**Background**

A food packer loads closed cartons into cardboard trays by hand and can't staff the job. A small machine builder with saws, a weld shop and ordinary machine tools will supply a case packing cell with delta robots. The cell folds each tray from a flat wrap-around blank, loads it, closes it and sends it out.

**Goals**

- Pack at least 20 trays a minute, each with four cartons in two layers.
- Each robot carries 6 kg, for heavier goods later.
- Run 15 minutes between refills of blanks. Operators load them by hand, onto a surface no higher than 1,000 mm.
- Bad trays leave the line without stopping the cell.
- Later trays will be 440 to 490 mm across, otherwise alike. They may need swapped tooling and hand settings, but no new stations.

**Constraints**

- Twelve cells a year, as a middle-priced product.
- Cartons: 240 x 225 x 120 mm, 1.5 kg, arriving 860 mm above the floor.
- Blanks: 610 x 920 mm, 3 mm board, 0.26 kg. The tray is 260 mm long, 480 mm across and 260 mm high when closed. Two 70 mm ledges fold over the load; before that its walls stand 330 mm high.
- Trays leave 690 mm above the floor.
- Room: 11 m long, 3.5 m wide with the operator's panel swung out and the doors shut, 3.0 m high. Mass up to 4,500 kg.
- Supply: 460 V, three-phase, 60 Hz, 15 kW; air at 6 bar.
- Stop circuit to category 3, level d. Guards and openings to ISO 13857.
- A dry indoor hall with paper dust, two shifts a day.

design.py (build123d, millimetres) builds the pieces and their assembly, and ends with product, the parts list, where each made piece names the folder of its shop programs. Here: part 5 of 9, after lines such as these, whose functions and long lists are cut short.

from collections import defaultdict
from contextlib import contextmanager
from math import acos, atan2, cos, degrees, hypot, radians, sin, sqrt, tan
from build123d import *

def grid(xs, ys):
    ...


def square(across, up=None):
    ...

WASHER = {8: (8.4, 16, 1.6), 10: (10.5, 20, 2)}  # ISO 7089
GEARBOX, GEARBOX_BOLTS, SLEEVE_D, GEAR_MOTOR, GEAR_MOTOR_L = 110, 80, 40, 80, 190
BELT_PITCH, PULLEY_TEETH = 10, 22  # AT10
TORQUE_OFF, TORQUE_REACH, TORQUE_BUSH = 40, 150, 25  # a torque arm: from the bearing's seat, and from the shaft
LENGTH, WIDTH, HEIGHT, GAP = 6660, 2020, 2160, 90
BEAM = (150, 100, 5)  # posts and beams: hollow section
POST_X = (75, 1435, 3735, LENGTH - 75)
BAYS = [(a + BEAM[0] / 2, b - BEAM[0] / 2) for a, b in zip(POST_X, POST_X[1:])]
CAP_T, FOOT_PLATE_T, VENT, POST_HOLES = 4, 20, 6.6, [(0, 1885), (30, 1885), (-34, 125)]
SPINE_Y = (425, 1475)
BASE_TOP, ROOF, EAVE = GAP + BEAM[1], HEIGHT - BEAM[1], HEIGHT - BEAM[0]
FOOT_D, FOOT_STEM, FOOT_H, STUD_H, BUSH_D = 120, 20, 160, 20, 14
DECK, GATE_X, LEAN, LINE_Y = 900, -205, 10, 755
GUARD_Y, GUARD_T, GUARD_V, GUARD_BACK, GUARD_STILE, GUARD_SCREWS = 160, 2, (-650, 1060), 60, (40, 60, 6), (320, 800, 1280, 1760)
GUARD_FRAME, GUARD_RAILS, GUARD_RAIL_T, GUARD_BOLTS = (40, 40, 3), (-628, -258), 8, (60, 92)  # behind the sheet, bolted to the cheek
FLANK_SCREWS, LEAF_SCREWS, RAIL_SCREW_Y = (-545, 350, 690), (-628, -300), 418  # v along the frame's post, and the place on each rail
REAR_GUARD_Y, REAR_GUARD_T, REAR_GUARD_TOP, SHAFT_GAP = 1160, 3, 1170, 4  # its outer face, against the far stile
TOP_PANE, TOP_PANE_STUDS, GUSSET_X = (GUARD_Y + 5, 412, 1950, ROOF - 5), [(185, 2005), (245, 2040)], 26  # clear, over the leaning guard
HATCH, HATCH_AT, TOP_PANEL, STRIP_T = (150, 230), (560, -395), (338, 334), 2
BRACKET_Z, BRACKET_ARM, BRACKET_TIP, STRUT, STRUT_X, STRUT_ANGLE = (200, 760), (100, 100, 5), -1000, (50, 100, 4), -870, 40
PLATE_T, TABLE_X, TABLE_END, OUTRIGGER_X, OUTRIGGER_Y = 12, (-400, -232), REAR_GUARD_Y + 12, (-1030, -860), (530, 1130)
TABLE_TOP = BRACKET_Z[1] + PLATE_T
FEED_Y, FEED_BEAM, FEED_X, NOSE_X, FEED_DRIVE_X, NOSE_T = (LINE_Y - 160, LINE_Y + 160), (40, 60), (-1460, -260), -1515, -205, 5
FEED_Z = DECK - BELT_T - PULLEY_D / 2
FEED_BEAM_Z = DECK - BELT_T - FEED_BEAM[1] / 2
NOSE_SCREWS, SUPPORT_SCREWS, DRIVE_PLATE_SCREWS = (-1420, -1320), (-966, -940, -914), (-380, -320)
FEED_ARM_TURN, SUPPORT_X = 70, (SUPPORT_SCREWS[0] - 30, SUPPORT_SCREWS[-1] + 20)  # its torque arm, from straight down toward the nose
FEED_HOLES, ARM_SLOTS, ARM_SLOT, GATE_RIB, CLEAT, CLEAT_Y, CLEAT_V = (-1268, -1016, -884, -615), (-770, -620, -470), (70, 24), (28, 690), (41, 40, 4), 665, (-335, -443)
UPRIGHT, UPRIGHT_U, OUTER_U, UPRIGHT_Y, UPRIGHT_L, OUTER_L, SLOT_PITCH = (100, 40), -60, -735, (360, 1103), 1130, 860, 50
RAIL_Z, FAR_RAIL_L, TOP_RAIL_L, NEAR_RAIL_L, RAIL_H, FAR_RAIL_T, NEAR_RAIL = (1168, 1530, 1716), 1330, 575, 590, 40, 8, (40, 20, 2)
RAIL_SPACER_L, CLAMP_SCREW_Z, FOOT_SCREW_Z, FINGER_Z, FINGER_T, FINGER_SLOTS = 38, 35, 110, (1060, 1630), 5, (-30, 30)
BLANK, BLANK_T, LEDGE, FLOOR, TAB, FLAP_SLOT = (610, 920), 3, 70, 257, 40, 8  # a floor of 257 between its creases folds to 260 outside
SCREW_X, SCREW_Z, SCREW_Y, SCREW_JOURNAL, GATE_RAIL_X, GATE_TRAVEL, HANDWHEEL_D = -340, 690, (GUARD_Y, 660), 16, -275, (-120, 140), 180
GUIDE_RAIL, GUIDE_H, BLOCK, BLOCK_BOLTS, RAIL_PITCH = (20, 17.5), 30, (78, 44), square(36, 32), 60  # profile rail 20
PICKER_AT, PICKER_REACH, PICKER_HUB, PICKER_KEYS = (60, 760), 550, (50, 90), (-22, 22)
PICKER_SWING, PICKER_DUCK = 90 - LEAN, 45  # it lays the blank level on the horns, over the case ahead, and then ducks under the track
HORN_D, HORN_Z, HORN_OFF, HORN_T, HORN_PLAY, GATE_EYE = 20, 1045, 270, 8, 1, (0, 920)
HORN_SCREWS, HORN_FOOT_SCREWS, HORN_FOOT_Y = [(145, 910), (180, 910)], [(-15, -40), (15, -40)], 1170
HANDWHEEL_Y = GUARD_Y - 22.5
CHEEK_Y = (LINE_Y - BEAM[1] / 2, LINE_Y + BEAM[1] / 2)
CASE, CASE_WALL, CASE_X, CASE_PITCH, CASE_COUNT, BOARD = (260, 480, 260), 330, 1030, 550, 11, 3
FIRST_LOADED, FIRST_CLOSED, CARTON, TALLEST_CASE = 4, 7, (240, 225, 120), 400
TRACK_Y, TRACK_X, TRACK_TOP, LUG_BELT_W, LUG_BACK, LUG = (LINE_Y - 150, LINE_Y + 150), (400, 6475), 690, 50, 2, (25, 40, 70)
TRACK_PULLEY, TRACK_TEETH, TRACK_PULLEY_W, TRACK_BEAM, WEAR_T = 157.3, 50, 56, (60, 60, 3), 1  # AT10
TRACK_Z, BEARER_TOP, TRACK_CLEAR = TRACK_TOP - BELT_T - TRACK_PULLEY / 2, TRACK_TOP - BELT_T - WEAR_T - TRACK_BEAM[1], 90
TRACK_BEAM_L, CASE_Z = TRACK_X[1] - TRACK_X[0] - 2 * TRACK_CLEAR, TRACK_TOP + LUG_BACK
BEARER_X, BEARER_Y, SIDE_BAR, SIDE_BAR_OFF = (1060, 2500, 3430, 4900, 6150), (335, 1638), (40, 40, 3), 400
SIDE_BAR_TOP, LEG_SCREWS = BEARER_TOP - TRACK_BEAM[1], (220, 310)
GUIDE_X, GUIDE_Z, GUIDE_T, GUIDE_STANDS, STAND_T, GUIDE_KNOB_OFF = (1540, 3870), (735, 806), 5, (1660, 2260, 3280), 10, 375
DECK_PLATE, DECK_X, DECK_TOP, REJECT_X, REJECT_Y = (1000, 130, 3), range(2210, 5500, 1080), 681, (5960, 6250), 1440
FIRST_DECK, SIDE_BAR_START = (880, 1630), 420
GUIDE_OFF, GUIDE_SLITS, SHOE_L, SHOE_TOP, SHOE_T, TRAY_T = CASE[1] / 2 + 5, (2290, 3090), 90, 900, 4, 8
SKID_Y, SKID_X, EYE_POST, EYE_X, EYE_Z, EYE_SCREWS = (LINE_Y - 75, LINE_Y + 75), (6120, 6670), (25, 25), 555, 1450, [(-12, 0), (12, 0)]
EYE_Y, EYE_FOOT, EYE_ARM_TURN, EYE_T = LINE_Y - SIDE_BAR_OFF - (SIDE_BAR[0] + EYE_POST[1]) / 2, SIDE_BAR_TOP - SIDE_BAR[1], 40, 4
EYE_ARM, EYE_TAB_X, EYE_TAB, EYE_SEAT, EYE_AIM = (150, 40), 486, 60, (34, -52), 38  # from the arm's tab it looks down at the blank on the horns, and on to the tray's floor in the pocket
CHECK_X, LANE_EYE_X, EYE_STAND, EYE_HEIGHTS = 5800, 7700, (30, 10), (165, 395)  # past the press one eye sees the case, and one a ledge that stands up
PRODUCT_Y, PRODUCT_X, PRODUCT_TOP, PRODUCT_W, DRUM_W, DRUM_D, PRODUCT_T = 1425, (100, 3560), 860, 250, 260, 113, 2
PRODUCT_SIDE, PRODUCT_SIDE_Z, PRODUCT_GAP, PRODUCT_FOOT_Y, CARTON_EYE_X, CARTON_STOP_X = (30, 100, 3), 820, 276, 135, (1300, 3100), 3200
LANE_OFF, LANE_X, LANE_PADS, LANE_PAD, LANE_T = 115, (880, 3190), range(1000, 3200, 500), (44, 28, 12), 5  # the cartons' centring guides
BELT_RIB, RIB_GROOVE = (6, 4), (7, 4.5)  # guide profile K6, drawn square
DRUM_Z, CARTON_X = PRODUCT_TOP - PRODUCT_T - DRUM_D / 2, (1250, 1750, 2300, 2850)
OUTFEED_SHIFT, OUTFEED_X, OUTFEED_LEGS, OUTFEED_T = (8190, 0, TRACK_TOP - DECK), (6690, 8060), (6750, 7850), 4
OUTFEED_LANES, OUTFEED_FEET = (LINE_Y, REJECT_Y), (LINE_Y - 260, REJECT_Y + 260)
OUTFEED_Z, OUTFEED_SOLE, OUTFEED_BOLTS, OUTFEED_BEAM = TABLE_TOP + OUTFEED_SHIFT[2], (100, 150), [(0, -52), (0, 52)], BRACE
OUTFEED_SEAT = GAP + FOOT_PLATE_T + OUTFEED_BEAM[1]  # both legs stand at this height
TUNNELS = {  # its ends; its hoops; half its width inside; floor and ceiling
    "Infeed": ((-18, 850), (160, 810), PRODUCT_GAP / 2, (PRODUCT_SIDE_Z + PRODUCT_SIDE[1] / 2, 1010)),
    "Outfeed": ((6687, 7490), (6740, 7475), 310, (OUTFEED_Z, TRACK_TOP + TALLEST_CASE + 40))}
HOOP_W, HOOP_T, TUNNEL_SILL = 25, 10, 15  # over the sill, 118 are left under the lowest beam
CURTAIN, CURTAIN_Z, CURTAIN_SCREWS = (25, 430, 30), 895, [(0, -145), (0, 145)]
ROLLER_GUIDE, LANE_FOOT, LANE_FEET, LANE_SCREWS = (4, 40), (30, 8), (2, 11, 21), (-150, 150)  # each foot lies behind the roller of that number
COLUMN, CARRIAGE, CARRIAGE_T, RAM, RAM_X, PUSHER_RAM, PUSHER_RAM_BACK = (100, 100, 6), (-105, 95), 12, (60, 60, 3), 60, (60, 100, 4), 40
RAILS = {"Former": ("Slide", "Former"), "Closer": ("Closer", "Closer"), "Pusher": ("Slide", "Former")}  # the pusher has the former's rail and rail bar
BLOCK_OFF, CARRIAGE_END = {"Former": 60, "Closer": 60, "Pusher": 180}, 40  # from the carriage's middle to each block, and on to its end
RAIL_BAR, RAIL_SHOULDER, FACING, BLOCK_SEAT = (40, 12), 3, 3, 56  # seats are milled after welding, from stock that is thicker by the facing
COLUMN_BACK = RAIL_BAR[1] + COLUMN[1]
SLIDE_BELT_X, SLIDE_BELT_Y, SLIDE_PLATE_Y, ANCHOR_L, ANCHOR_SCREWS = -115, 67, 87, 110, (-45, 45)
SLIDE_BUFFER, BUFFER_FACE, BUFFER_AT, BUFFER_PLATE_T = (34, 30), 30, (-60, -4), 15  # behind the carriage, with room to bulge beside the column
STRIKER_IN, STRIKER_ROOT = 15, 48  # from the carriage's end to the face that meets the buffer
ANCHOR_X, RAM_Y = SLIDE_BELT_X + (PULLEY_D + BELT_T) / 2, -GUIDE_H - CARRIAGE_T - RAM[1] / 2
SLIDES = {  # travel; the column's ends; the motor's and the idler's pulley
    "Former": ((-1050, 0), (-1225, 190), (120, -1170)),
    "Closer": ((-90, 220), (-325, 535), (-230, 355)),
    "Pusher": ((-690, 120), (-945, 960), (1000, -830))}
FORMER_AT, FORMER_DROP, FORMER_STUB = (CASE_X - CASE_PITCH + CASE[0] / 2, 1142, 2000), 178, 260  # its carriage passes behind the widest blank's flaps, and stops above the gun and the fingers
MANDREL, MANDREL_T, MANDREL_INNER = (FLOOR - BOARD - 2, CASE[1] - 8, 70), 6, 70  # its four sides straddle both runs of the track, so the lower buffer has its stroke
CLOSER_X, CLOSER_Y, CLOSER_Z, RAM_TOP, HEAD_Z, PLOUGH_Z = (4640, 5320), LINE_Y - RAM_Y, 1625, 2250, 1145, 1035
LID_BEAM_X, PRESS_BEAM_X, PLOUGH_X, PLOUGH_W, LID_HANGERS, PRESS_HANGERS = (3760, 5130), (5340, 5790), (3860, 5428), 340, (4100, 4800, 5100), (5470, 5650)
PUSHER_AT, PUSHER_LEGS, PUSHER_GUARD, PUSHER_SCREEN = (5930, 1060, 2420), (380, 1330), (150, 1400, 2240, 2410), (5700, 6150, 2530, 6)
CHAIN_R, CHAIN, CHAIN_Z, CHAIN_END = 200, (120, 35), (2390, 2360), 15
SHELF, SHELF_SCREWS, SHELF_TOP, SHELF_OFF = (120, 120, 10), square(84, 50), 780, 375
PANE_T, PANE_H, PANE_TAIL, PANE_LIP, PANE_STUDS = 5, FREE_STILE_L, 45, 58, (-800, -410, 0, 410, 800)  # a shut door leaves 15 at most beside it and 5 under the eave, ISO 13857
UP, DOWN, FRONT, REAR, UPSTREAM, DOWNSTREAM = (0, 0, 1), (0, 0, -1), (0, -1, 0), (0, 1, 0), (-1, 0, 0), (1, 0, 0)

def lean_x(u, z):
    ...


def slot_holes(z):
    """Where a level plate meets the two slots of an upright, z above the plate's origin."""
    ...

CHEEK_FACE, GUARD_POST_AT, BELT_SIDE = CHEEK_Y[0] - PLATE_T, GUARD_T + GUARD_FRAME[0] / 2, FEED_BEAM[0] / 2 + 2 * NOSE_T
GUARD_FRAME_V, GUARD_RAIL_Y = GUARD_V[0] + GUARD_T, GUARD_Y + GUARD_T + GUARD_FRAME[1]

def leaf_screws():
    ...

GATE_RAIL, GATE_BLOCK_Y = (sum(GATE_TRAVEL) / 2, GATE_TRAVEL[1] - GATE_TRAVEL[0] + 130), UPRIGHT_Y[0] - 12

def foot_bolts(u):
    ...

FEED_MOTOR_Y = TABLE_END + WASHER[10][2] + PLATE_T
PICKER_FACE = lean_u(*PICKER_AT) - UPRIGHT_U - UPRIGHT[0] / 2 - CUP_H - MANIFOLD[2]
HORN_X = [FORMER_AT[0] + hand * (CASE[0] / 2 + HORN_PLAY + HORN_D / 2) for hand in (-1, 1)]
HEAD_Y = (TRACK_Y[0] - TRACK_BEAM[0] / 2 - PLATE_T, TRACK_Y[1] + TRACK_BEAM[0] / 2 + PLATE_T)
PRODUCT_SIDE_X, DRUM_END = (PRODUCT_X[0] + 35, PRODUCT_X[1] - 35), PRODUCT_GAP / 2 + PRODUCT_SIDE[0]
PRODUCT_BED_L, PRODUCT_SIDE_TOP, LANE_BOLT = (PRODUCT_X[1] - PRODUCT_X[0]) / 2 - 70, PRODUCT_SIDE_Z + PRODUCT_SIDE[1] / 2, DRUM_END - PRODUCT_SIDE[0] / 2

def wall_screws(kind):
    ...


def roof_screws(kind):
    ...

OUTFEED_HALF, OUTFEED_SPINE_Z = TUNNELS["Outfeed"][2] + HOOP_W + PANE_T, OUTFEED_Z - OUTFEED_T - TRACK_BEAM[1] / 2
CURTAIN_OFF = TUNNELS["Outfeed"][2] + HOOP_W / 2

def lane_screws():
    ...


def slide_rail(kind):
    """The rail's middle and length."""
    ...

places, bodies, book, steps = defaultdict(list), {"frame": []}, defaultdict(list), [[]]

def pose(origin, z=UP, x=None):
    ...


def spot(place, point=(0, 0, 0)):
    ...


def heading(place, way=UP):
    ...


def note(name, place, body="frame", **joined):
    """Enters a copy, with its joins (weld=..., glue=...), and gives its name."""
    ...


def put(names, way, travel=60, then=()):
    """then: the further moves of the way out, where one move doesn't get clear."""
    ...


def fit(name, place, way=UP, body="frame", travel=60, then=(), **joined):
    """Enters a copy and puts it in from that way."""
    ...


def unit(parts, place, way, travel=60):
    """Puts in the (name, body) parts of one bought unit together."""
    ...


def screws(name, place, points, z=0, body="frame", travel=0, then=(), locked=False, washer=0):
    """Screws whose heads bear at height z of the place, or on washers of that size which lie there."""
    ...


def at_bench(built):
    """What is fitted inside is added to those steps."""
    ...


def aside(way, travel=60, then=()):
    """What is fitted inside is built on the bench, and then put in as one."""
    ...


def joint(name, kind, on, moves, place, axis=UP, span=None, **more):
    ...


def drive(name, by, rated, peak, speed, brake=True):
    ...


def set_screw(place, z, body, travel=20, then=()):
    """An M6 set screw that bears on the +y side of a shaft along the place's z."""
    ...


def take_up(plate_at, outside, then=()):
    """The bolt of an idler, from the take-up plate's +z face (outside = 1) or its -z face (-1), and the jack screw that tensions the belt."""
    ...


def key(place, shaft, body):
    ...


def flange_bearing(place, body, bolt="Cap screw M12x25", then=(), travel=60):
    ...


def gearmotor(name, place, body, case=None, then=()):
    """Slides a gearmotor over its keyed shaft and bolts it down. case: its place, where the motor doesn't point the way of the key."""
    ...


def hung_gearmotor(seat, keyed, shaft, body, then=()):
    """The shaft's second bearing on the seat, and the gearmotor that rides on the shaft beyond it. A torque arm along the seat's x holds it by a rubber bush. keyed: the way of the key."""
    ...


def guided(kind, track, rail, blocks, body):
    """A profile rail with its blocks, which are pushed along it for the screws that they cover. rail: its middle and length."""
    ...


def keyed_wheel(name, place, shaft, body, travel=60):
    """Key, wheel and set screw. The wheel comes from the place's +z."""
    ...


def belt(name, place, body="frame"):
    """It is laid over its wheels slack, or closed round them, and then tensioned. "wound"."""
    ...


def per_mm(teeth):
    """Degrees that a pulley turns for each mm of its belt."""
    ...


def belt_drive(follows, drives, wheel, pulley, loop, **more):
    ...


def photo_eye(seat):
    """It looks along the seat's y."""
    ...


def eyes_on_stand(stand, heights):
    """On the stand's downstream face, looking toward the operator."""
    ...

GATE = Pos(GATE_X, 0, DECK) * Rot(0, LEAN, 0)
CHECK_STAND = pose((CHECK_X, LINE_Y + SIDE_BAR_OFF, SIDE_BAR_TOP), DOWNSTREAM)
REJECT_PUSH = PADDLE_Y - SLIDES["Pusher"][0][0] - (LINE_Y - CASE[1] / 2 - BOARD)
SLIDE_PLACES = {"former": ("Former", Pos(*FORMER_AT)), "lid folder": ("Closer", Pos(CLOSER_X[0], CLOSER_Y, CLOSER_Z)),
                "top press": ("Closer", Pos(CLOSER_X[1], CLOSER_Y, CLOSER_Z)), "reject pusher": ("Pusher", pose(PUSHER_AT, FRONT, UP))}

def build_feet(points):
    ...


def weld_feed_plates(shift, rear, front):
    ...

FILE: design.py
def weld_magazine(frame):
    u = -BEAM[0] / 2 - 2
    cheeks = [fit("Bearing cheek", pose((0, y, 0), FRONT), weld=frame["sill", 0]) for y in (CHEEK_Y[0], CHEEK_Y[1] + PLATE_T)]
    post = fit("Bracket post", Pos(lean_x(u, BRACKET_Z[0]), LINE_Y, BRACKET_Z[0]) * Rot(0, LEAN, 0), UPSTREAM, travel=130, weld=cheeks)
    arm = fit("Bracket arm", pose((BRACKET_TIP, LINE_Y, BRACKET_Z[1] - BRACKET_ARM[0] / 2), DOWNSTREAM, UP), UPSTREAM, weld=post)
    fit("Bracket strut", Pos(STRUT_X, LINE_Y, BRACKET_Z[1] - BRACKET_ARM[0]) * Rot(0, STRUT_ANGLE, 0) * pose((0, 0, 0), DOWNSTREAM, UP), FRONT, travel=110, weld=[arm, post])
    table = fit("Gate table", Pos(0, 0, BRACKET_Z[1]), weld=post)
    outrigger = fit("Outrigger", Pos(0, 0, BRACKET_Z[1]), weld=arm)
    weld_feed_plates(Pos(), outrigger, table)
    fit("Feed bulkhead", pose((DRIVE_PLATE_SCREWS[0] - 15, LINE_Y, 0), DOWNSTREAM), weld=table)
    for hand in (-1, 1):
        panel = fit("Top panel", pose((-3, LINE_Y + hand * (TOP_PANEL[0] / 2 + 2), HEIGHT - TOP_PANEL[1] / 2), DOWNSTREAM), UPSTREAM, weld=frame["roof", 0])
        fit("Top finger", pose((0, LINE_Y + hand * 200 + 3, 0), FRONT), UPSTREAM, weld=panel)
    stile = fit("Guard stile", Pos(GUARD_BACK - GUARD_STILE[0] / 2, BEAM[1] + GUARD_STILE[1] / 2, BASE_TOP), UPSTREAM, weld=[frame["sill", 0], frame["roof", 0]])
    gusset = fit("Stile gusset", pose((GUSSET_X, GUARD_Y, ROOF), DOWNSTREAM), UPSTREAM, weld=[stile, frame["roof", 0]])
    for y, z in TOP_PANE_STUDS:
        fit("Weld bush", pose((GUSSET_X, y, z), UPSTREAM), UPSTREAM, weld=gusset)
    supports = [fit("Screw support", pose((SCREW_X, y + PLATE_T, SCREW_Z), FRONT), DOWN, weld=table) for y in SCREW_Y]
    fit("Gate rib", Pos(0, 0, GATE_RIB[1]), UPSTREAM, weld=supports)
    for v in CLEAT_V:
        fit("Hatch cleat", GATE * pose((-CLEAT[2], CLEAT_Y, v), DOWNSTREAM), FRONT, weld=cheeks[0])
    return supports


def to_slot(bench, face, screw, height, body):
    """A slot nut under the face (x along the slot), slid in at the upright's bench, and what screws into it through a piece of that height."""
    with at_bench(bench):
        fit("Slot nut", face, heading(face, DOWNSTREAM), body, UPRIGHT_L)
    if screw == "Blue knob":
        fit(screw, face * Pos(0, 0, height), heading(face), body, 16)
    else:
        screws(screw, face, [(0, 0)], height, body)


def to_upright(bench, u, y, way, z, rise, body):
    """Two screws through a level plate that lies on the upright's wide face."""
    for dx, _ in slot_holes(rise):
        to_slot(bench, pose((lean_x(u, z) + dx, y + way[1] * UPRIGHT[1] / 2, z + rise), way, heading(GATE)), "Button screw M8x20", PLATE_T, body)


def build_gate(supports):
    near, far, gate = *UPRIGHT_Y, "gate"
    bushes = [pose((SCREW_X, y, SCREW_Z), FRONT) for y in SCREW_Y]
    axis, hanger = pose((SCREW_X, 0, SCREW_Z), REAR), pose((SCREW_X, near - 40 + PLATE_T / 2, SCREW_Z), FRONT)
    guided("Gate", pose((GATE_RAIL_X, GATE_BLOCK_Y, TABLE_TOP), UP, REAR), GATE_RAIL, [0], gate)
    slide_z, base_z = TABLE_TOP + GUIDE_H + PLATE_T, TABLE_TOP + PLATE_T
    for u in (UPRIGHT_U, OUTER_U):  # the far side is set on these slots as the near one is by the handwheel, so the blank stays on the track's middle
        with aside(UP):
            base = fit("Foot base", Pos(lean_x(u, base_z), 0, TABLE_TOP))
            fit("Upright foot", pose((lean_x(u, base_z), far - UPRIGHT[1] / 2, base_z), FRONT), weld=base)
        screws("Cap screw M8x25", Pos(0, 0, base_z), foot_bolts(u), washer=8)
    with aside(UP):
        slide = fit("Gate slide", Pos(0, near, slide_z - PLATE_T), body=gate)
        fit("Upright foot", pose((lean_x(UPRIGHT_U, slide_z), near + UPRIGHT[1] / 2 + PLATE_T, slide_z), FRONT), body=gate, weld=slide)
    screws("Cap screw M5x18", pose((GATE_RAIL_X, GATE_BLOCK_Y, slide_z), UP, REAR), BLOCK_BOLTS, body=gate, locked=True)
    fit("Nut hanger", hanger, DOWN, gate, 150)
    screws("Cap screw M6x25", Pos(SCREW_X, near - 40, slide_z), [(-14, 0), (14, 0)], body=gate, locked=True)
    nut = fit("Lead screw nut", hanger * Pos(0, 0, PLATE_T), FRONT, gate, 30)
    screws("Cap screw M6x25", hanger, [(0, -23), (0, 23)], PLATE_T + 10, gate, locked=True)
    fit("Screw bush", bushes[1], FRONT, press=supports[1])
    screw = fit("Lead screw", axis, FRONT, "handwheel", 620)
    fit("Thrust collar", axis * Pos(0, 0, SCREW_Y[1] + PLATE_T + 0.1), REAR, "handwheel", 16, clamp=screw)
    fit("Screw bush", bushes[0], FRONT, travel=80, press=supports[0])
    hub = pose((SCREW_X, HANDWHEEL_Y, SCREW_Z), FRONT)
    wheel = fit("Handwheel", hub, FRONT, "handwheel")
    fit("Spring pin", hub * pose((0, 0, 0), REAR), DOWN, "handwheel", 120, press=wheel)
    joint("handwheel", "hinge", "frame", "handwheel", axis * Pos(0, 0, SCREW_Y[0]))
    joint("gate width", "slide", "frame", gate, pose((GATE_RAIL_X, near, TABLE_TOP + GUIDE_H), REAR), UP, GATE_TRAVEL)
    book["couples"].append({"follows": "gate width", "drive": "handwheel", "ratio": -4 / 360, "between": [nut, screw], "unit": True})

    benches, back = {}, UPRIGHT_U + UPRIGHT[0] / 2
    for name, u, y, way, z, body in (("Gate upright", UPRIGHT_U, near, REAR, slide_z, gate), ("Gate upright", UPRIGHT_U, far, FRONT, base_z, "frame"), ("Outer upright", OUTER_U, far, FRONT, base_z, "frame")):
        bottom = slide_z + 16 if name == "Gate upright" else z + 16
        with aside(UPSTREAM, 150) as bench:
            fit(name, Pos(lean_x(u, bottom), y, bottom) * Rot(0, LEAN, 0), body=body)
            for height in FINGER_Z if name == "Gate upright" else ():
                v = (height - DECK) / cos(radians(LEAN))
                fit("Gate finger", GATE * pose((back, LINE_Y - way[1] * (BLANK[0] / 2 - 8), v), DOWNSTREAM, -Vector(way)), heading(GATE, DOWNSTREAM), body, 10)
                for dv in FINGER_SLOTS:
                    to_slot(bench, GATE * pose((back, y, v + dv), DOWNSTREAM, UP), "Button screw M8x12", FINGER_T, body)
        to_upright(bench, u, y, way, z, FOOT_SCREW_Z, body)
        benches[u, y] = bench
    for z, name in zip(RAIL_Z, ("Long guide rail", "Long guide rail", "Top guide rail")):
        end, face = lean_x(-16, z - RAIL_H / 2), far - UPRIGHT[1] / 2
        carriers = (UPRIGHT_U, OUTER_U) if name == "Long guide rail" else (UPRIGHT_U,)
        with aside(FRONT):
            rail = fit(name, Pos(end, face - PLATE_T - FAR_RAIL_T / 2, z - RAIL_H / 2))
            for u in carriers:
                fit("Rail clamp", pose((lean_x(u, z), face, z), FRONT), REAR, weld=rail)
        for u in carriers:
            to_upright(benches[u, far], u, far, FRONT, z, CLAMP_SCREW_Z, "frame")
        face = near + UPRIGHT[1] / 2 + PLATE_T
        middle = face + RAIL_SPACER_L + NEAR_RAIL[1] / 2
        with aside(REAR):
            clamp = fit("Rail clamp", pose((lean_x(UPRIGHT_U, z), face, z), FRONT), body=gate)
            spacer = fit("Rail spacer", pose((lean_x(UPRIGHT_U, z) - 72, face, z), REAR), REAR, gate, weld=clamp)
            rail = fit("Near guide rail", pose((end - NEAR_RAIL_L, middle, z), DOWNSTREAM, UP), REAR, gate, weld=spacer)
            if name == "Top guide rail":
                posts = [fit("Rail spacer", Pos(end - NEAR_RAIL_L + dx, middle, z + RAIL_H / 2), UP, gate, weld=rail) for dx in (30, 190)]
                fit("Near guide rail", pose((end - NEAR_RAIL_L + 8, middle, z + RAIL_H + RAIL_SPACER_L), DOWNSTREAM, UP), UP, gate, weld=posts)
        to_upright(benches[UPRIGHT_U, near], UPRIGHT_U, near, REAR, z, CLAMP_SCREW_Z, gate)
    for y, body in ((near, gate), (far, "frame")):
        faces = [GATE * pose((back - UPRIGHT[0], y, v), UPSTREAM, UP) for v in ((-55, 500) if body == gate else (500,))]
        faces += [GATE * pose((UPRIGHT_U + SLOT_PITCH / 2, y - UPRIGHT[1] / 2, 510), FRONT, UP)] * (body == gate)
        for face in faces:
            fit("Format stop", face * Rot(0, 0, -90), heading(face), body, 10)
            to_slot(benches[UPRIGHT_U, y], face, "Blue knob", 6, body)


def build_belt_pair(shift, name, kind, axle):
    """The magazine's two belts, or the same unit shifted to the outfeed. The shaft runs in two bearings; the gearmotor, which this gives, rides on its rear end."""
    body, there = f"{name} shaft", lambda *at: shift * pose(*at)
    shaft_at = there((FEED_DRIVE_X, 0, FEED_Z), REAR, DOWN)
    wheels = [there((FEED_DRIVE_X, y, FEED_Z), way, DOWN) for y, way in zip(FEED_Y, (FRONT, REAR))]
    bearings = [there((FEED_DRIVE_X, y + way[1] * (FEED_BEAM[0] / 2 + PLATE_T), FEED_Z), way) for y, way in zip(FEED_Y, (REAR, FRONT))]
    for bearing in bearings:
        flange_bearing(bearing, body)
    rear = fit("Small pulley", wheels[1], UP, body, 80)
    fit("Pulley cover", there((0, FEED_Y[1] + FEED_BEAM[0] / 2 + NOSE_T, 0), FRONT), travel=80)
    with aside(REAR, 760):
        shaft = fit("Feed shaft", shaft_at, body=body)
        key(wheels[1], shaft, body)
    set_screw(wheels[1], 0, body, 80)
    for bearing in bearings:
        set_screw(bearing, 31.5, body)
    for k, (y, way, pulley) in enumerate(zip(FEED_Y, (FRONT, REAR), (keyed_wheel("Small pulley", wheels[0], shaft, body), rear))):
        idler, outer = f"{name} idler {k + 1}", there((0, y + way[1] * FEED_BEAM[0] / 2, 0), way)
        at = lambda xs, z: [(x, -way[1] * z) for x in xs]
        fit("Feed beam", there((FEED_X[0], y, FEED_BEAM_Z), DOWNSTREAM), UP, travel=80)
        if way == FRONT:
            fit("Pulley cover", there((0, y - FEED_BEAM[0] / 2, 0), FRONT), way)
        fit("Beam clamp", there((0, y + way[1] * FEED_BEAM[0] / 2 + NOSE_T * (way == REAR), 0), FRONT), way)
        screws("Button screw M6x60", outer, at(SUPPORT_SCREWS + DRIVE_PLATE_SCREWS, FEED_BEAM_Z), NOSE_T)
        fit("Nose plate", there((0, y - FEED_BEAM[0] / 2, 0), FRONT), FRONT)
        wheel = unit([("Small idler axle", "frame"), ("Small idler wheel", idler)], there((NOSE_X, y, FEED_Z), way), REAR)[1]
        fit("Nose plate", there((0, y + FEED_BEAM[0] / 2 + NOSE_T, 0), FRONT), REAR)
        screws("Button screw M6x60", outer, at(NOSE_SCREWS, FEED_BEAM_Z), NOSE_T)
        for p in at(NOSE_SCREWS, FEED_BEAM_Z):
            fit("Nut M6", outer * pose((*p, -FEED_BEAM[0] - NOSE_T), DOWN), heading(outer, DOWN), travel=15)
        for end in (FRONT, REAR):
            screws("Button screw M10x20", there((NOSE_X, y, FEED_Z), end), [(0, 0)], FEED_BEAM[0] / 2 + NOSE_T)
        loop = belt("Feed belt", there((NOSE_X, y, FEED_Z), FRONT))
        joint(idler, "hinge", "frame", idler, there((NOSE_X, y, FEED_Z), REAR))
        belt_drive(idler, axle, wheel, pulley, loop)
    box = there((FEED_DRIVE_X, FEED_MOTOR_Y, FEED_Z), REAR, DOWN)
    arm = box * Pos(0, 0, -PLATE_T) * Rot(0, 0, FEED_ARM_TURN)
    fit("Washer M10", arm * Pos(TORQUE_REACH, 0, -WASHER[10][2]), REAR)
    with aside(REAR, GEARBOX + 40):
        lever = fit("Torque arm", arm)
        fit("Torque bush", arm * Pos(TORQUE_REACH, 0, 0), REAR, press=lever)
    screws("Button screw M10x30", arm, [(TORQUE_REACH, 0)], PLATE_T, washer=10)
    key(box * Pos(0, 0, GEARBOX / 2), shaft, body)
    motor = unit([(f"{kind} gearmotor case", "frame"), (f"{kind} gearmotor sleeve", body)], box, REAR, GEARBOX + 16)
    screws("Cap screw M8x120", arm, square(GEARBOX_BOLTS), PLATE_T + GEARBOX)
    set_screw(box, GEARBOX + 8, body)
    joint(axle, "hinge", "frame", body, shaft_at * Pos(0, 0, LINE_Y))
    return motor


def build_feed():
    motor = build_belt_pair(Pos(), "feed", "Feed", "magazine feed")
    drive("magazine feed", motor, 18, 36, 170, False)


def build_picker():
    (x, z), arm = PICKER_AT, "picker"
    axis = pose((x, 0, z), REAR, heading(GATE))
    bearing = pose((x, CHEEK_Y[0] - PLATE_T, z), FRONT, UP)
    flange_bearing(bearing, arm)
    hub = axis * Pos(0, 0, LINE_Y)
    face = hub * pose((PICKER_REACH, -PICKER_FACE, 0), REAR, UPSTREAM)
    with aside(heading(GATE), 260, [(-1600, 0, 0)]):
        lever = fit("Picker arm", hub * Pos(0, 0, -PLATE_T / 2), body=arm)
        fit("Picker hub", hub, REAR, arm, weld=lever)
        fit("Picker pad", face, heading(face, DOWN), arm, weld=lever)
    with aside(REAR, 380, [(200, 0, 0)]):
        shaft = fit("Picker shaft", axis, body=arm)
        for dy in PICKER_KEYS:
            key(hub * Pos(0, 0, dy), shaft, arm)
    set_screw(bearing, 31.5, arm)
    for dy in PICKER_KEYS:
        set_screw(hub, dy, arm, 80)
    motor = hung_gearmotor(pose((x, CHEEK_Y[1] + PLATE_T, z), REAR, DOWN), heading(GATE), shaft, arm, [(200, 0, 0)])
    build_gripper(face, arm, "Cap screw M6x40", "Push-in fitting")
    joint("picker", "hinge", "frame", arm, hub, UP, (0, PICKER_SWING + PICKER_DUCK))
    drive("picker", motor, 100, 250, 300)
    photo_eye(pose((GATE_EYE[0], CHEEK_FACE, GATE_EYE[1]), FRONT, UP))  # it halts the magazine's belts when the stack has reached the fingers


def build_horns():
    """The blank lies on them, and they fold its walls up as the mandrel pushes its floor down."""
    for cheek_y, way in zip(CHEEK_Y, (FRONT, REAR)):
        outside = cheek_y + way[1] * (PLATE_T + HORN_T)
        with aside(UP):
            arm = fit("Horn arm", pose((0, outside + HORN_T * (way == FRONT), 0), FRONT))
            fit("Trailing horn", pose((HORN_X[0], outside, HORN_Z), way), way, weld=arm)
        screws("Button screw M8x20", pose((0, outside, 0), way), [(x, -way[1] * z) for x, z in HORN_SCREWS], washer=8)
    seat = pose((HORN_X[1], HORN_FOOT_Y, HORN_Z), FRONT)
    with aside(UP):
        foot = fit("Horn foot", seat)
        fit("Leading horn", seat * Pos(0, 0, HORN_T), FRONT, weld=foot)
    screws("Button screw M8x20", seat, HORN_FOOT_SCREWS, HORN_T, washer=8)


def weld_rear_guard(frame, panel):
    guard = fit("Rear guard", GATE * Pos(0, REAR_GUARD_Y, 0) * Rot(0, 0, -90), REAR, travel=400, weld=[panel, "Bearing cheek-2"])
    fit("Guard stile", Pos(GUARD_STILE[0] / 2, REAR_GUARD_Y + GUARD_STILE[1] / 2, BASE_TOP) * Rot(0, 0, 180), DOWNSTREAM, travel=160, weld=[frame["sill", 0], frame["roof", 0], guard])
    fit("Rear guard floor", GATE * Pos(0, 0, GUARD_V[0]), heading(GATE, DOWN), weld=[guard, "Bearing cheek-2"])


def build_guard(frame):
    """The sheet is screwed to a welded frame. The frame's rails are bolted to the cheek, the flank to the stile, and the leaf's edge to the cleats."""
    fit("Corner strip", pose((0, 0, 0), FRONT), FRONT, glue=frame["post", 0, 0])
    hatch, outside, inward = GATE * pose((0, *HATCH_AT), UPSTREAM), GATE * pose((0, 0, 0), UPSTREAM), heading(GATE, DOWNSTREAM)
    way_out = [(0, -100, 0), (480, 0, 0), (0, -800, 0)]
    with aside(DOWNSTREAM, 480, [(0, -800, 0)]):
        floor = fit("Guard floor", GATE * Pos(0, 0, GUARD_V[0]))
        post = fit("Guard post", GATE * Pos(GUARD_POST_AT, GUARD_Y + GUARD_POST_AT, GUARD_FRAME_V), heading(GATE), weld=floor)
        for k, v in enumerate(GUARD_RAILS):
            fit("Guard rail", GATE * Pos(0, 0, v - GUARD_FRAME[1] / 2), REAR, weld=[post] + [floor] * (not k))
        fit("Leaning guard", GATE * Pos(0, GUARD_Y, 0), heading(outside), travel=5, then=[(0, -600, 0)])
        screws("Button screw M6x12", outside, [(y, -v) for y, v in leaf_screws()])
        fit("Guard hatch", hatch, heading(hatch))
        screws("Button screw M6x12", hatch, square(HATCH[0] - 30, HATCH[1] - 30), 2)
        for p in square(HATCH[0] - 30, HATCH[1] - 30):
            fit("Nut M6", hatch * pose((*p, -GUARD_T), DOWN), inward, travel=12)
    screws("Button screw M8x20", GATE * pose((0, CHEEK_FACE, 0), FRONT), grid(GUARD_BOLTS, GUARD_RAILS), GUARD_RAIL_T, then=way_out)
    screws("Button screw M6x12", GATE * pose((0, GUARD_Y, 0), FRONT), grid([GUARD_POST_AT], FLANK_SCREWS))
    screws("Button screw M6x12", pose((GUARD_BACK - GUARD_STILE[0] / 2, GUARD_Y + GUARD_T, 0), REAR), [(0, -z) for z in GUARD_SCREWS], travel=40)
    screws("Button screw M6x12", outside, [(CLEAT_Y, -v) for v in CLEAT_V], CLEAT[2])
    for v in CLEAT_V:
        fit("Nut M6", GATE * pose((GUARD_T, CLEAT_Y, v), DOWNSTREAM), inward, travel=12, then=way_out)
    pane = pose((GUSSET_X - STUD_H - PANE_T, 0, 0), DOWNSTREAM)
    fit("Top pane", pane, UPSTREAM)
    screws("Flanged screw M6x16", pane * Rot(180, 0, 0), [(y, -z) for y, z in TOP_PANE_STUDS])


def load_blank():
    u = UPRIGHT_U + UPRIGHT[0] / 2 - BLANK_T
    place = GATE * pose((u, LINE_Y, (u + BLANK_T) * tan(radians(LEAN))), DOWNSTREAM)
    fit("Blank", place, UPSTREAM, "blank", 300)
    joint("blank", "slide", "frame", "blank", Pos(*spot(place)), UPSTREAM, (0, 600), loose=True)  # the way it is loaded; in use the picker pulls it forward past the fingers


def standing(x, way, thickness):
    """The place of a plate that stands across the track from x to x + thickness; its own x runs outward that way, and its y up."""
    return pose((x + thickness * (way == FRONT), LINE_Y, 0), Vector(way).cross(Vector(UP)), way)


def weld_track(frame):
    bearers = []
    for x in BEARER_X:
        legs = [fit("Track leg", Pos(x, y, BASE_TOP), weld=frame["spine", bay_of(x), j]) for j, y in enumerate(SPINE_Y)]
        bearers.append(fit("Track bearer", pose((x, BEARER_Y[0], BEARER_TOP - TRACK_BEAM[1] / 2), REAR), weld=legs))
    for y, way in zip(TRACK_Y, (FRONT, REAR)):
        beam = fit("Track beam", pose((TRACK_X[0] + TRACK_CLEAR, y, BEARER_TOP + TRACK_BEAM[1] / 2), DOWNSTREAM), weld=bearers)
        outside = y + way[1] * TRACK_BEAM[0] / 2
        fit("Head plate", pose((TRACK_X[1], outside + PLATE_T * (way == REAR), TRACK_Z), FRONT), way, weld=beam)
        for face in (FRONT, REAR):
            fit("Tail plate", pose((TRACK_X[0], y + face[1] * TRACK_BEAM[0] / 2 - PLATE_T * (face == FRONT), TRACK_Z), REAR, UPSTREAM), face, weld=beam)
        for name, x in [("Short deck plate", sum(FIRST_DECK) / 2)] + [("Deck plate", x) for x in DECK_X]:
            fit(name, Pos(x, outside, DECK_TOP - DECK_PLATE[2]) * Rot(0, 0, 180 * (way == FRONT)), weld=beam)
        frame["side bar", way] = fit("Side bar", pose((SIDE_BAR_START, LINE_Y + way[1] * SIDE_BAR_OFF, SIDE_BAR_TOP - SIDE_BAR[1] / 2), DOWNSTREAM), DOWN, weld=bearers)
        for x in GUIDE_STANDS:
            fit("Guide stand", standing(x, way, STAND_T), weld=frame["side bar", way])
        frame["track beam", way] = beam
    for k, y in enumerate(SKID_Y):
        leg = fit("Skid leg", Pos(POST_X[3], y, BASE_TOP), weld=frame["sill", 3])
        frame["skid", k] = fit("Outfeed skid", pose((SKID_X[0], y, BEARER_TOP + TRACK_BEAM[1] / 2), DOWNSTREAM), weld=[leg, bearers[-1]])
    fit("Reject tray", Pos(0, 0, DECK_TOP - TRAY_T), weld=frame["track beam", REAR])
    for y in OUTFEED_LANES:
        fit("Outfeed shelf", Pos(0, y, OUTFEED_SEAT - PLATE_T - FOOT_PLATE_T), DOWNSTREAM, weld=frame["sill", 3])
    fit("Eye post", Pos(EYE_X, EYE_Y, EYE_FOOT), FRONT, weld=frame["side bar", FRONT])
    fit("Eye stand", CHECK_STAND, weld=frame["side bar", REAR])


def build_track(frame):
    shaft_at, body = pose((TRACK_X[1], 0, TRACK_Z), REAR, DOWN), "head shaft"
    wheels = [shaft_at * Pos(0, 0, y) for y in TRACK_Y]
    pulleys = [fit("Track pulley", wheel, UP, body, 170) for wheel in wheels]
    with aside(FRONT, 610):
        shaft = fit("Head shaft", shaft_at, body=body)
        for y in TRACK_Y:
            key(shaft_at * Pos(0, 0, y), shaft, body)
    for wheel in wheels:
        set_screw(wheel, 0, body, 80)
    bearing = pose((TRACK_X[1], HEAD_Y[1], TRACK_Z), REAR)
    flange_bearing(bearing, body, then=[(1000, 0, 0)])
    set_screw(bearing, 31.5, body)
    motor = hung_gearmotor(pose((TRACK_X[1], HEAD_Y[0], TRACK_Z), FRONT, UPSTREAM), DOWN, shaft, body, [(-40, 0, 0), (0, -600, 0)])
    joint("head shaft", "hinge", "frame", body, shaft_at * Pos(0, 0, LINE_Y))
    rows = []
    for k, (y, way) in enumerate(zip(TRACK_Y, (FRONT, REAR))):
        idler, tail = f"track idler {k + 1}", pose((TRACK_X[0], y, TRACK_Z), -Vector(way))
        fit("Wear strip", Pos(TRACK_X[0] + TRACK_CLEAR, y, BEARER_TOP + TRACK_BEAM[1]), glue=frame["track beam", way])
        wheel = unit([("Track idler axle", "frame"), ("Track idler wheel", idler)], tail, UP, 170)[1]
        for j, outside in enumerate((-1, 1)):
            take_up(places["Tail plate"][2 * k + j], outside)
        loop, row = note("Lug belt", pose((TRACK_X[0], y, TRACK_Z), FRONT)), note("Lug row", Pos(0, y, TRACK_TOP), "pockets")
        steps[-1].append({"put": [loop, row], "in_place": "wound"})  # threaded round the bearers, and closed by its pins
        joint(idler, "hinge", "frame", idler, pose((TRACK_X[0], y, TRACK_Z), REAR))
        belt_drive(idler, "head shaft", wheel, pulleys[k], loop)
        rows.append(row)
        with aside(UP, 150, [(LENGTH, 0, 0)]):
            guide = fit(("Front guide", "Rear guide")[k], Pos(0, LINE_Y + way[1] * (GUIDE_OFF + GUIDE_T / 2), GUIDE_Z[0]))
            for x in GUIDE_STANDS:
                fit("Guide arm", standing(x + STAND_T, way, 6), way, weld=guide)
        for x in GUIDE_STANDS:
            fit("Blue knob", pose((x + STAND_T + 6, LINE_Y + way[1] * GUIDE_KNOB_OFF, GUIDE_Z[0] - 17), DOWNSTREAM), DOWNSTREAM, travel=20)
    joint("case track", "slide", "frame", "pockets", pose((TRACK_X[1], LINE_Y, TRACK_TOP), DOWNSTREAM), UP, (0, CASE_PITCH), after={"lid folder": 60})  # it runs on without end, a pitch a cycle
    belt_drive("head shaft", "case track", pulleys[0], rows[0], "Lug belt-1", ratio=per_mm(TRACK_TEETH))
    drive("case track", motor, 1250, 3100, 820)
    for k, y in enumerate(SKID_Y):
        fit("Skid strip", Pos(SKID_X[0], y, BEARER_TOP + TRACK_BEAM[1]), glue=frame["skid", k])
    face = EYE_Y - EYE_POST[1] / 2
    with aside(FRONT):
        fit("Eye arm", Pos(EYE_TAB_X, face, EYE_Z) * Rot(0, 0, -90))
        photo_eye(pose((EYE_TAB_X + EYE_T, face - EYE_SEAT[0], EYE_Z + EYE_SEAT[1]), DOWNSTREAM) * Rot(0, 0, 180 + EYE_AIM))
    fit("Blue knob", pose((EYE_X, face - EYE_T, EYE_Z), FRONT), FRONT, travel=20)
    eyes_on_stand(CHECK_STAND, EYE_HEIGHTS)


def weld_hoops(kind, y, base):
    for x in TUNNELS[kind][1]:
        fit(f"{kind} hoop", pose((x - HOOP_T / 2, y, 0), DOWNSTREAM), weld=base)


def clad_tunnel(kind, y, walls=(FRONT, REAR)):
    _, hoops, inner, (_, ceiling) = TUNNELS[kind]
    for way in walls:
        outside = y + way[1] * (inner + HOOP_W + PANE_T)
        fit(f"{kind} tunnel wall", pose((0, outside + PANE_T * (way == FRONT), 0), FRONT), way)
        screws("Flanged screw M6x16", pose((0, outside, 0), way), [(x, -way[1] * z) for x, z in grid(hoops, wall_screws(kind))])
    roof = Pos(0, y, ceiling + HOOP_W)
    fit(f"{kind} tunnel roof", roof)
    screws("Flanged screw M6x16", roof, grid(hoops, roof_screws(kind)), PANE_T)


def light_curtain(y):
    """It lets a case pass by its outline; anything else stops the cell."""
    for hand in (-1, 1):
        seat = pose((TUNNELS["Outfeed"][1][1] + HOOP_T / 2, y + hand * CURTAIN_OFF, CURTAIN_Z), DOWNSTREAM)
        fit("Light curtain", seat, DOWNSTREAM)
        screws("Cap screw M5x40", seat, CURTAIN_SCREWS, CURTAIN[2])

def build_outfeed():
    """The lugs push a case more than halfway onto its belts, which carry it out through the tunnel.
    A bad case rolls out beside them and is lifted off while the cell runs; the eye at the lane's end holds the next one back until then."""
    shift, far, soles = Pos(*OUTFEED_SHIFT), OUTFEED_LEGS[1], [Pos(OUTFEED_LEGS[0], y, OUTFEED_SEAT - PLATE_T) for y in OUTFEED_LANES]
    stand, far_legs = pose((LANE_EYE_X, REJECT_Y + OUTFEED_HALF - EYE_STAND[0] / 2 - 2, OUTFEED_Z), DOWNSTREAM), []
    with aside(DOWNSTREAM, 900):
        tray = fit("Outfeed tray", Pos(0, 0, OUTFEED_Z - OUTFEED_T))
        for y, sole in zip(OUTFEED_LANES, soles):
            spine = fit("Outfeed spine", pose((OUTFEED_X[0] + 20, y, OUTFEED_SPINE_Z), DOWNSTREAM), DOWN, weld=tray)
            legs = [fit("Outfeed leg", Pos(x, y, OUTFEED_SEAT), DOWN, weld=spine) for x in OUTFEED_LEGS]
            fit("Outfeed sole", sole, DOWN, weld=legs[0])
            weld_hoops("Outfeed", y, tray)
            far_legs.append(legs[1])
        beam = fit("Outfeed foot beam", pose((far, OUTFEED_FEET[0] - BEAM[0] / 2, OUTFEED_SEAT - OUTFEED_BEAM[1] / 2), REAR), DOWN, weld=far_legs)
        for y in OUTFEED_FEET:
            fit("Foot plate", Pos(far, y, GAP) * Rot(0, 0, 90), DOWN, weld=beam)
        weld_feed_plates(shift, tray, tray)
        fit("Eye stand", stand, weld=tray)
        build_feet(grid([far], OUTFEED_FEET))
        motor = build_belt_pair(shift, "outfeed", "Outfeed", "outfeed shaft")
        fit("Roller lane", Pos(), travel=20, then=[(-1200, 0, 0)])
        screws("Button screw M6x16", Pos(0, 0, OUTFEED_Z), lane_screws(), LANE_FOOT[1], travel=100, locked=True)
        for y, way in zip(OUTFEED_LANES, (FRONT, REAR)):
            clad_tunnel("Outfeed", y, [way])
            light_curtain(y)
        eyes_on_stand(stand, EYE_HEIGHTS[:1])
    for sole in soles:
        screws("Button screw M10x30", sole, OUTFEED_BOLTS, PLATE_T)
    start = pose((CASE_X + (CASE_COUNT - 1) * CASE_PITCH, LINE_Y, TRACK_TOP), DOWNSTREAM)
    put([note(name, Pos(*spot(start)) * Pos(*at), "last case") for name, at in (("Closed case", (0, 0, 0)), ("Packed load", (CASE[0] / 2, 0, BOARD)))], DOWNSTREAM, 1100)
    joint("outfeed", "slide", "frame", "last case", start, UP, (0, CASE_PITCH), loose=True)  # the case only lies on the belts
    drive("outfeed shaft", motor, 4.5, 9, 1200, False)


def build_product_belt():
    with aside(UP, 60, [(0, 30, 0), (LENGTH, 0, 0)]):
        sides = []
        for way in (FRONT, REAR):
            sides.append(fit("Conveyor side", pose((PRODUCT_SIDE_X[0], PRODUCT_Y + way[1] * LANE_BOLT, PRODUCT_SIDE_Z), DOWNSTREAM), way))
            for x in LANE_PADS:
                fit("Lane pad", Pos(x, PRODUCT_Y + way[1] * LANE_BOLT, PRODUCT_SIDE_TOP), weld=sides[-1])
            for x in BEARER_X[:3]:
                fit("Conveyor foot", Pos(0, PRODUCT_Y - LINE_Y, 0) * standing(x - TRACK_BEAM[0] / 2, way, TRACK_BEAM[0]), way, weld=sides[-1])
        for hand, (way, beam) in grid((-1, 1), list(zip((FRONT, REAR), sides))):
            fit("Conveyor bed", Pos(sum(PRODUCT_X) / 2 + hand * (PRODUCT_BED_L / 2 + 2), PRODUCT_Y + way[1] * (PRODUCT_GAP + RIB_GROOVE[0]) / 4, PRODUCT_TOP - PRODUCT_T - 3), weld=beam)
        fit("Carton stop", pose((CARTON_STOP_X, PRODUCT_Y, PRODUCT_SIDE_TOP), DOWNSTREAM), weld=sides)
        weld_hoops("Infeed", PRODUCT_Y, sides)
        ends = [[pose((x, PRODUCT_Y + way[1] * (DRUM_END + PLATE_T * (way != facing)), DRUM_Z), facing, outward) for way in (FRONT, REAR)]
                for x, facing, outward in zip(PRODUCT_X, (REAR, FRONT), (UPSTREAM, DOWNSTREAM))]
        plates = [fit("Drum plate", end, way, weld=beam) for pair in ends for end, way, beam in zip(pair, (FRONT, REAR), sides)]  # clamped to a bar as long as the drums' axles
        fit("Dead plate", Pos(0, PRODUCT_Y, PRODUCT_TOP - PRODUCT_T - 3), weld=plates[:2])
        drums = []
        for x, name, pair in zip(PRODUCT_X, ("Tail drum", "Drum motor"), ends):
            place = pose((x, PRODUCT_Y, DRUM_Z), REAR)
            drums.append(unit([(f"{name} axle", "frame"), (f"{name} shell", name.lower())], place, DOWN, 140))
            for end, way in zip(pair, (FRONT, REAR)):
                take_up(end, way[1] * round(heading(end)[1]))
            joint(("tail drum", "product belt")[name == "Drum motor"], "hinge", "frame", name.lower(), place)
        loop = belt("Product belt", pose((PRODUCT_X[0], PRODUCT_Y, DRUM_Z), FRONT))
        lane = Pos(0, PRODUCT_Y, PRODUCT_SIDE_TOP + LANE_PAD[2] + LANE_T)
        for hand, place in ((1, lane * Pos(0, 0, -LANE_T)), (-1, lane * Rot(180, 0, 0))):
            fit("Lane guide", place)
            screws("Flanged screw M6x16", lane, [(x, hand * LANE_BOLT) for x in LANE_PADS])
        for x in CARTON_EYE_X:
            photo_eye(lane * Pos(x, LANE_BOLT, 0) * Rot(0, 0, 180))
        clad_tunnel("Infeed", PRODUCT_Y)
    for p in grid(BEARER_X[:3], (PRODUCT_Y - PRODUCT_FOOT_Y, PRODUCT_Y + PRODUCT_FOOT_Y)):
        fit("Nut M10", Pos(*p, BEARER_TOP + 4), travel=15)
        screws("Button screw M10x20", pose((*p, BEARER_TOP), DOWN), [(0, 0)], TRACK_BEAM[2], travel=85)
    belt_drive("tail drum", "product belt", drums[0][1], drums[1][1], loop)
    drive("product belt", drums[1], 24, 48, 500, False)
    for x in CARTON_X:
        fit("Carton", Pos(x, PRODUCT_Y, PRODUCT_TOP), travel=150, rests="Product belt-1")


def load_cases():
    for k in range(CASE_COUNT - 1):
        x, bad = CASE_X + k * CASE_PITCH, k == CASE_COUNT - 2
        body = "bad case" if bad else "pockets"
        case = note("Closed case" if k >= FIRST_CLOSED else "Open case", Pos(x, LINE_Y, CASE_Z), body, rests=[] if bad else ["Lug row-1", "Lug row-2"])
        inside = Pos(x + CASE[0] / 2, LINE_Y, CASE_Z + BOARD)
        put([case] + ([note("Packed load", inside, body)] if k >= FIRST_CLOSED else []), UP, 75)
        if FIRST_LOADED <= k < FIRST_CLOSED:
            for hand in (-1, 1):
                lower = fit("Carton", inside * Pos(0, hand * CARTON[1] / 2, 0), UP, body, CASE_WALL + 10, rests=case)
                fit("Carton", inside * Pos(0, hand * CARTON[1] / 2, CARTON[2]), UP, body, CASE_WALL + 10, rests=lower)
    joint("reject", "slide", "pockets", "bad case", Pos(x, LINE_Y, CASE_Z), REAR, (0, REJECT_PUSH), loose=True)  # the case only lies in its pocket


def chain_place(k):
    return Pos(CLOSER_X[k] + RAM_X - RAM[0] / 2 - CHAIN_END - CHAIN_R - 0.2, LINE_Y, HEIGHT + CHAIN_Z[k] - CHAIN_Z[0])


def idler_plates(kind, place):
    """The plates on both sides of the idler, each with the face that its bolt bears on. Their x points away from the motor, and their y to the column."""
    motor, idler = SLIDES[kind][2]
    for y, outside in ((SLIDE_PLATE_Y, 1), (2 * SLIDE_BELT_Y - SLIDE_PLATE_Y - PLATE_T, -1)):
        yield (place * pose((SLIDE_BELT_X, y, idler), REAR, UP), outside) if idler > motor else (place * pose((SLIDE_BELT_X, y + PLATE_T, idler), FRONT, DOWN), -outside)


def buffer_places(kind):
    """Where the two buffers stand, and which way each looks."""
    middle, length = slide_rail(kind)
    return [(middle - way[2] * (length / 2 - STRIKER_IN + SLIDE_BUFFER[1]), way) for way in (UP, DOWN)]


def weld_slides(frame):
    level = HEIGHT - BEAM[1] / 2
    back = FORMER_AT[1] + COLUMN_BACK
    beam = fit("Forming bay beam", pose((BAYS[0][0], back + FORMER_STUB + BEAM[0] / 2, level), DOWNSTREAM), travel=110, weld=[frame["roof", i] for i in (0, 1)])
    former = fit("Former stub", pose((FORMER_AT[0], back, level), REAR), travel=110, weld=beam)
    cross = fit("Cross beam", pose((PUSHER_AT[0] - RAIL_BAR[1] - COLUMN[1] / 2, BEAM[1], level), REAR), travel=110, weld=[frame["eave", 2, j] for j in (0, 1)])
    closer = fit("Closer beam", pose((BAYS[2][0], CLOSER_Y + COLUMN_BACK + BEAM[0] / 2, level), DOWNSTREAM), travel=110, weld=[frame["roof", 2], cross])
    legs = [fit("Pusher leg", pose((PUSHER_AT[0] - COLUMN_BACK - PLATE_T, y, 0), DOWNSTREAM), weld=cross) for y in PUSHER_LEGS]
    for (kind, place), carrier in zip(SLIDE_PLACES.values(), (former, closer, closer, legs)):
        _, (start, _), (motor, _) = SLIDES[kind]
        front = heading(place, FRONT)
        with aside(front):
            beam = fit(f"{kind} column", place * Pos(0, RAIL_BAR[1] + COLUMN[1] / 2, start))
            rail, like = RAILS[kind]
            fit(f"{rail} rail bar", place * pose((0, 0, slide_rail(kind)[0] - slide_rail(like)[0]), FRONT, UP), front, weld=beam)
            way = (FRONT, REAR)[motor < 0]
            fit("Slide motor plate", place * pose((SLIDE_BELT_X, SLIDE_PLATE_Y + PLATE_T * (way == FRONT), motor), way), front, weld=beam)
            for bearer, _ in idler_plates(kind, place):
                fit("Slide idler plate", bearer, front, weld=beam)
            for z, way in buffer_places(kind):
                fit("Buffer plate", place * Pos(0, 0, z - BUFFER_PLATE_T * (way == UP)), front, weld=beam)
            if kind == "Former":
                fit("Horn bracket", pose((HORN_X[1], HORN_FOOT_Y + PLATE_T, HORN_Z), FRONT), DOWNSTREAM, weld=beam)
        book["joins"] += [[beam, other, "weld"] for other in ([carrier] if isinstance(carrier, str) else carrier)]
    end = PUSHER_AT[1] - SLIDES["Pusher"][1][0]
    fit("Pusher screen", pose((0, end + PUSHER_SCREEN[3], 0), FRONT), REAR, weld=[frame["eave", 2, 1], beam])
    for k in (0, 1):
        fit("Chain shelf", chain_place(k) * Pos(0, 0, -10), weld=closer)
    fit("Hose mast", pose((CLOSER_X[1] + 10, CLOSER_Y + COLUMN_BACK + BEAM[0] / 2, HEIGHT), FRONT), weld=closer)


def build_slide(name, head, way_out):
    """Rail, belt, drive and carriage of one slide; head(carriage) welds on what the carriage bears."""
    kind, place = SLIDE_PLACES[name]
    (low, high), _, (motor_z, idler_z) = SLIDES[kind]
    front, shaft_body, idler_body = heading(place, FRONT), f"{name} pulley", f"{name} idler"
    buffers = [fit("Slide buffer", place * pose((*BUFFER_AT, z), way), heading(place, way), travel=12) for z, way in buffer_places(kind)]
    track, blocks = place * pose((0, 0, 0), FRONT, UP), (-BLOCK_OFF[kind], BLOCK_OFF[kind])
    guided(RAILS[kind][0], track, slide_rail(kind), blocks, name)
    seat = place * pose((SLIDE_BELT_X, SLIDE_PLATE_Y + PLATE_T, motor_z), REAR, (UP, DOWN)[kind == "Former"])
    wheel_at = seat * Pos(0, 0, SLIDE_BELT_Y - SLIDE_PLATE_Y - PLATE_T)
    with aside(front, 180):
        shaft = fit("Pulley shaft", seat, body=shaft_body)
        key(seat * Pos(0, 0, GEARBOX / 2), shaft, shaft_body)
        pulley = keyed_wheel("Small pulley", wheel_at * Rot(180, 0, 0), shaft, shaft_body)
    motor = gearmotor("Slide", seat, shaft_body)
    tail = place * pose((SLIDE_BELT_X, SLIDE_BELT_Y, idler_z), FRONT)
    wheel = unit([("Small idler axle", "frame"), ("Small idler wheel", idler_body)], tail, heading(place, UPSTREAM), 80)[1]
    for k, (bearer, outside) in enumerate(idler_plates(kind, place)):
        take_up(bearer, outside, [(-250, 0, 0)] * (kind == "Pusher" and not k))
    anchor = fit("Belt anchor", place, front, name, 130)
    loop = belt(f"{kind} belt", place * pose((SLIDE_BELT_X, SLIDE_BELT_Y, min(motor_z, idler_z)), REAR, UP))
    face = place * pose((0, -GUIDE_H, 0), FRONT)
    with aside(front, 45, way_out):
        carriage = fit("Pusher carriage" if kind == "Pusher" else "Carriage", face, body=name)
        reach = BLOCK_OFF[kind] + CARRIAGE_END - STRIKER_IN
        strikers = [fit("Buffer striker", place * Pos(*BUFFER_AT, z), heading(place, REAR), name, weld=carriage) for z in (-reach, reach - BUFFER_PLATE_T)]
        head(carriage)
    for x in blocks:
        screws("Cap screw M5x18", track * Pos(x, 0, 0), BLOCK_BOLTS, GUIDE_H + CARRIAGE_T, name, 80, locked=True)
    screws("Cap screw M6x25", face, [(ANCHOR_X, z) for z in ANCHOR_SCREWS], CARRIAGE_T, name, 80, locked=True)
    joint(name, "slide", "frame", name, place * Pos(0, -GUIDE_H / 2, 0), UP, (low, high))
    book["stops"] += [{"joint": name, "at": end, "between": [striker, buffer]} for end, striker, buffer in zip((low, high), strikers, buffers)]
    joint(shaft_body, "hinge", "frame", shaft_body, wheel_at)
    joint(idler_body, "hinge", "frame", idler_body, tail, DOWN)
    belt_drive(shaft_body, name, pulley, anchor, loop, ratio=-per_mm(PULLEY_TEETH))
    belt_drive(idler_body, shaft_body, wheel, pulley, loop)
    drive(name, motor, 680, 1700, 1500)


def former_head(carriage):
    x, y, z = FORMER_AT
    arm = fit("Former arm", pose((x, y - GUIDE_H - CARRIAGE_T, z), FRONT, UP), FRONT, "former", weld=carriage)
    post = fit("Former post", pose((x, LINE_Y, z - FORMER_DROP), UP, FRONT), DOWN, "former", weld=arm)
    fit("Mandrel flange", Pos(x, LINE_Y, z - FORMER_DROP - SHELF[2]), DOWN, "former", weld=post)


def build_mandrel():
    face = Pos(FORMER_AT[0], LINE_Y, FORMER_AT[2] - FORMER_DROP - SHELF[2] - MANDREL_T)
    with aside(DOWN, 100):
        top = fit("Mandrel plate", face, body="former")
        for hand, y in grid((-1, 1), (MANDREL_INNER, (MANDREL[1] - MANDREL_T) / 2)):
            fit("Mandrel side", face * pose((0, hand * y + MANDREL_T / 2, 0), FRONT), DOWN, "former", weld=top)
    screws("Button screw M6x16", face, SHELF_SCREWS, SHELF[2] + MANDREL_T, "former", locked=True)


def closer_head(carriage, k, name, beam, start, hangers):
    ram = fit("Closer ram", Pos(CLOSER_X[k] + RAM_X, LINE_Y, HEAD_Z + RAM[1] / 2), FRONT, name, weld=carriage)
    beam = fit(beam, pose((start, LINE_Y, HEAD_Z), DOWNSTREAM), DOWN, name, weld=ram)
    return beam, [fit("Head hanger", pose((x - STAND_T / 2, LINE_Y, PLOUGH_Z + 6), DOWNSTREAM), DOWN, name, weld=beam) for x in hangers]


def lid_head(carriage):
    beam, hangers = closer_head(carriage, 0, "lid folder", "Lid beam", LID_BEAM_X[0], LID_HANGERS)
    fit("Lid plough", pose((0, LINE_Y + PLOUGH_W / 2, 0), FRONT), DOWN, "lid folder", weld=hangers)
    fit("Station shelf", lid_tucker_place() * Pos(0, 0, -SHELF[2]), FRONT, "lid folder", weld=beam)


def press_head(carriage):
    _, hangers = closer_head(carriage, 1, "top press", "Press beam", PRESS_BEAM_X[0], PRESS_HANGERS)
    fit("Press plate", Pos(sum(PRESS_HANGERS) / 2, LINE_Y, PLOUGH_Z), DOWN, "top press", weld=hangers)
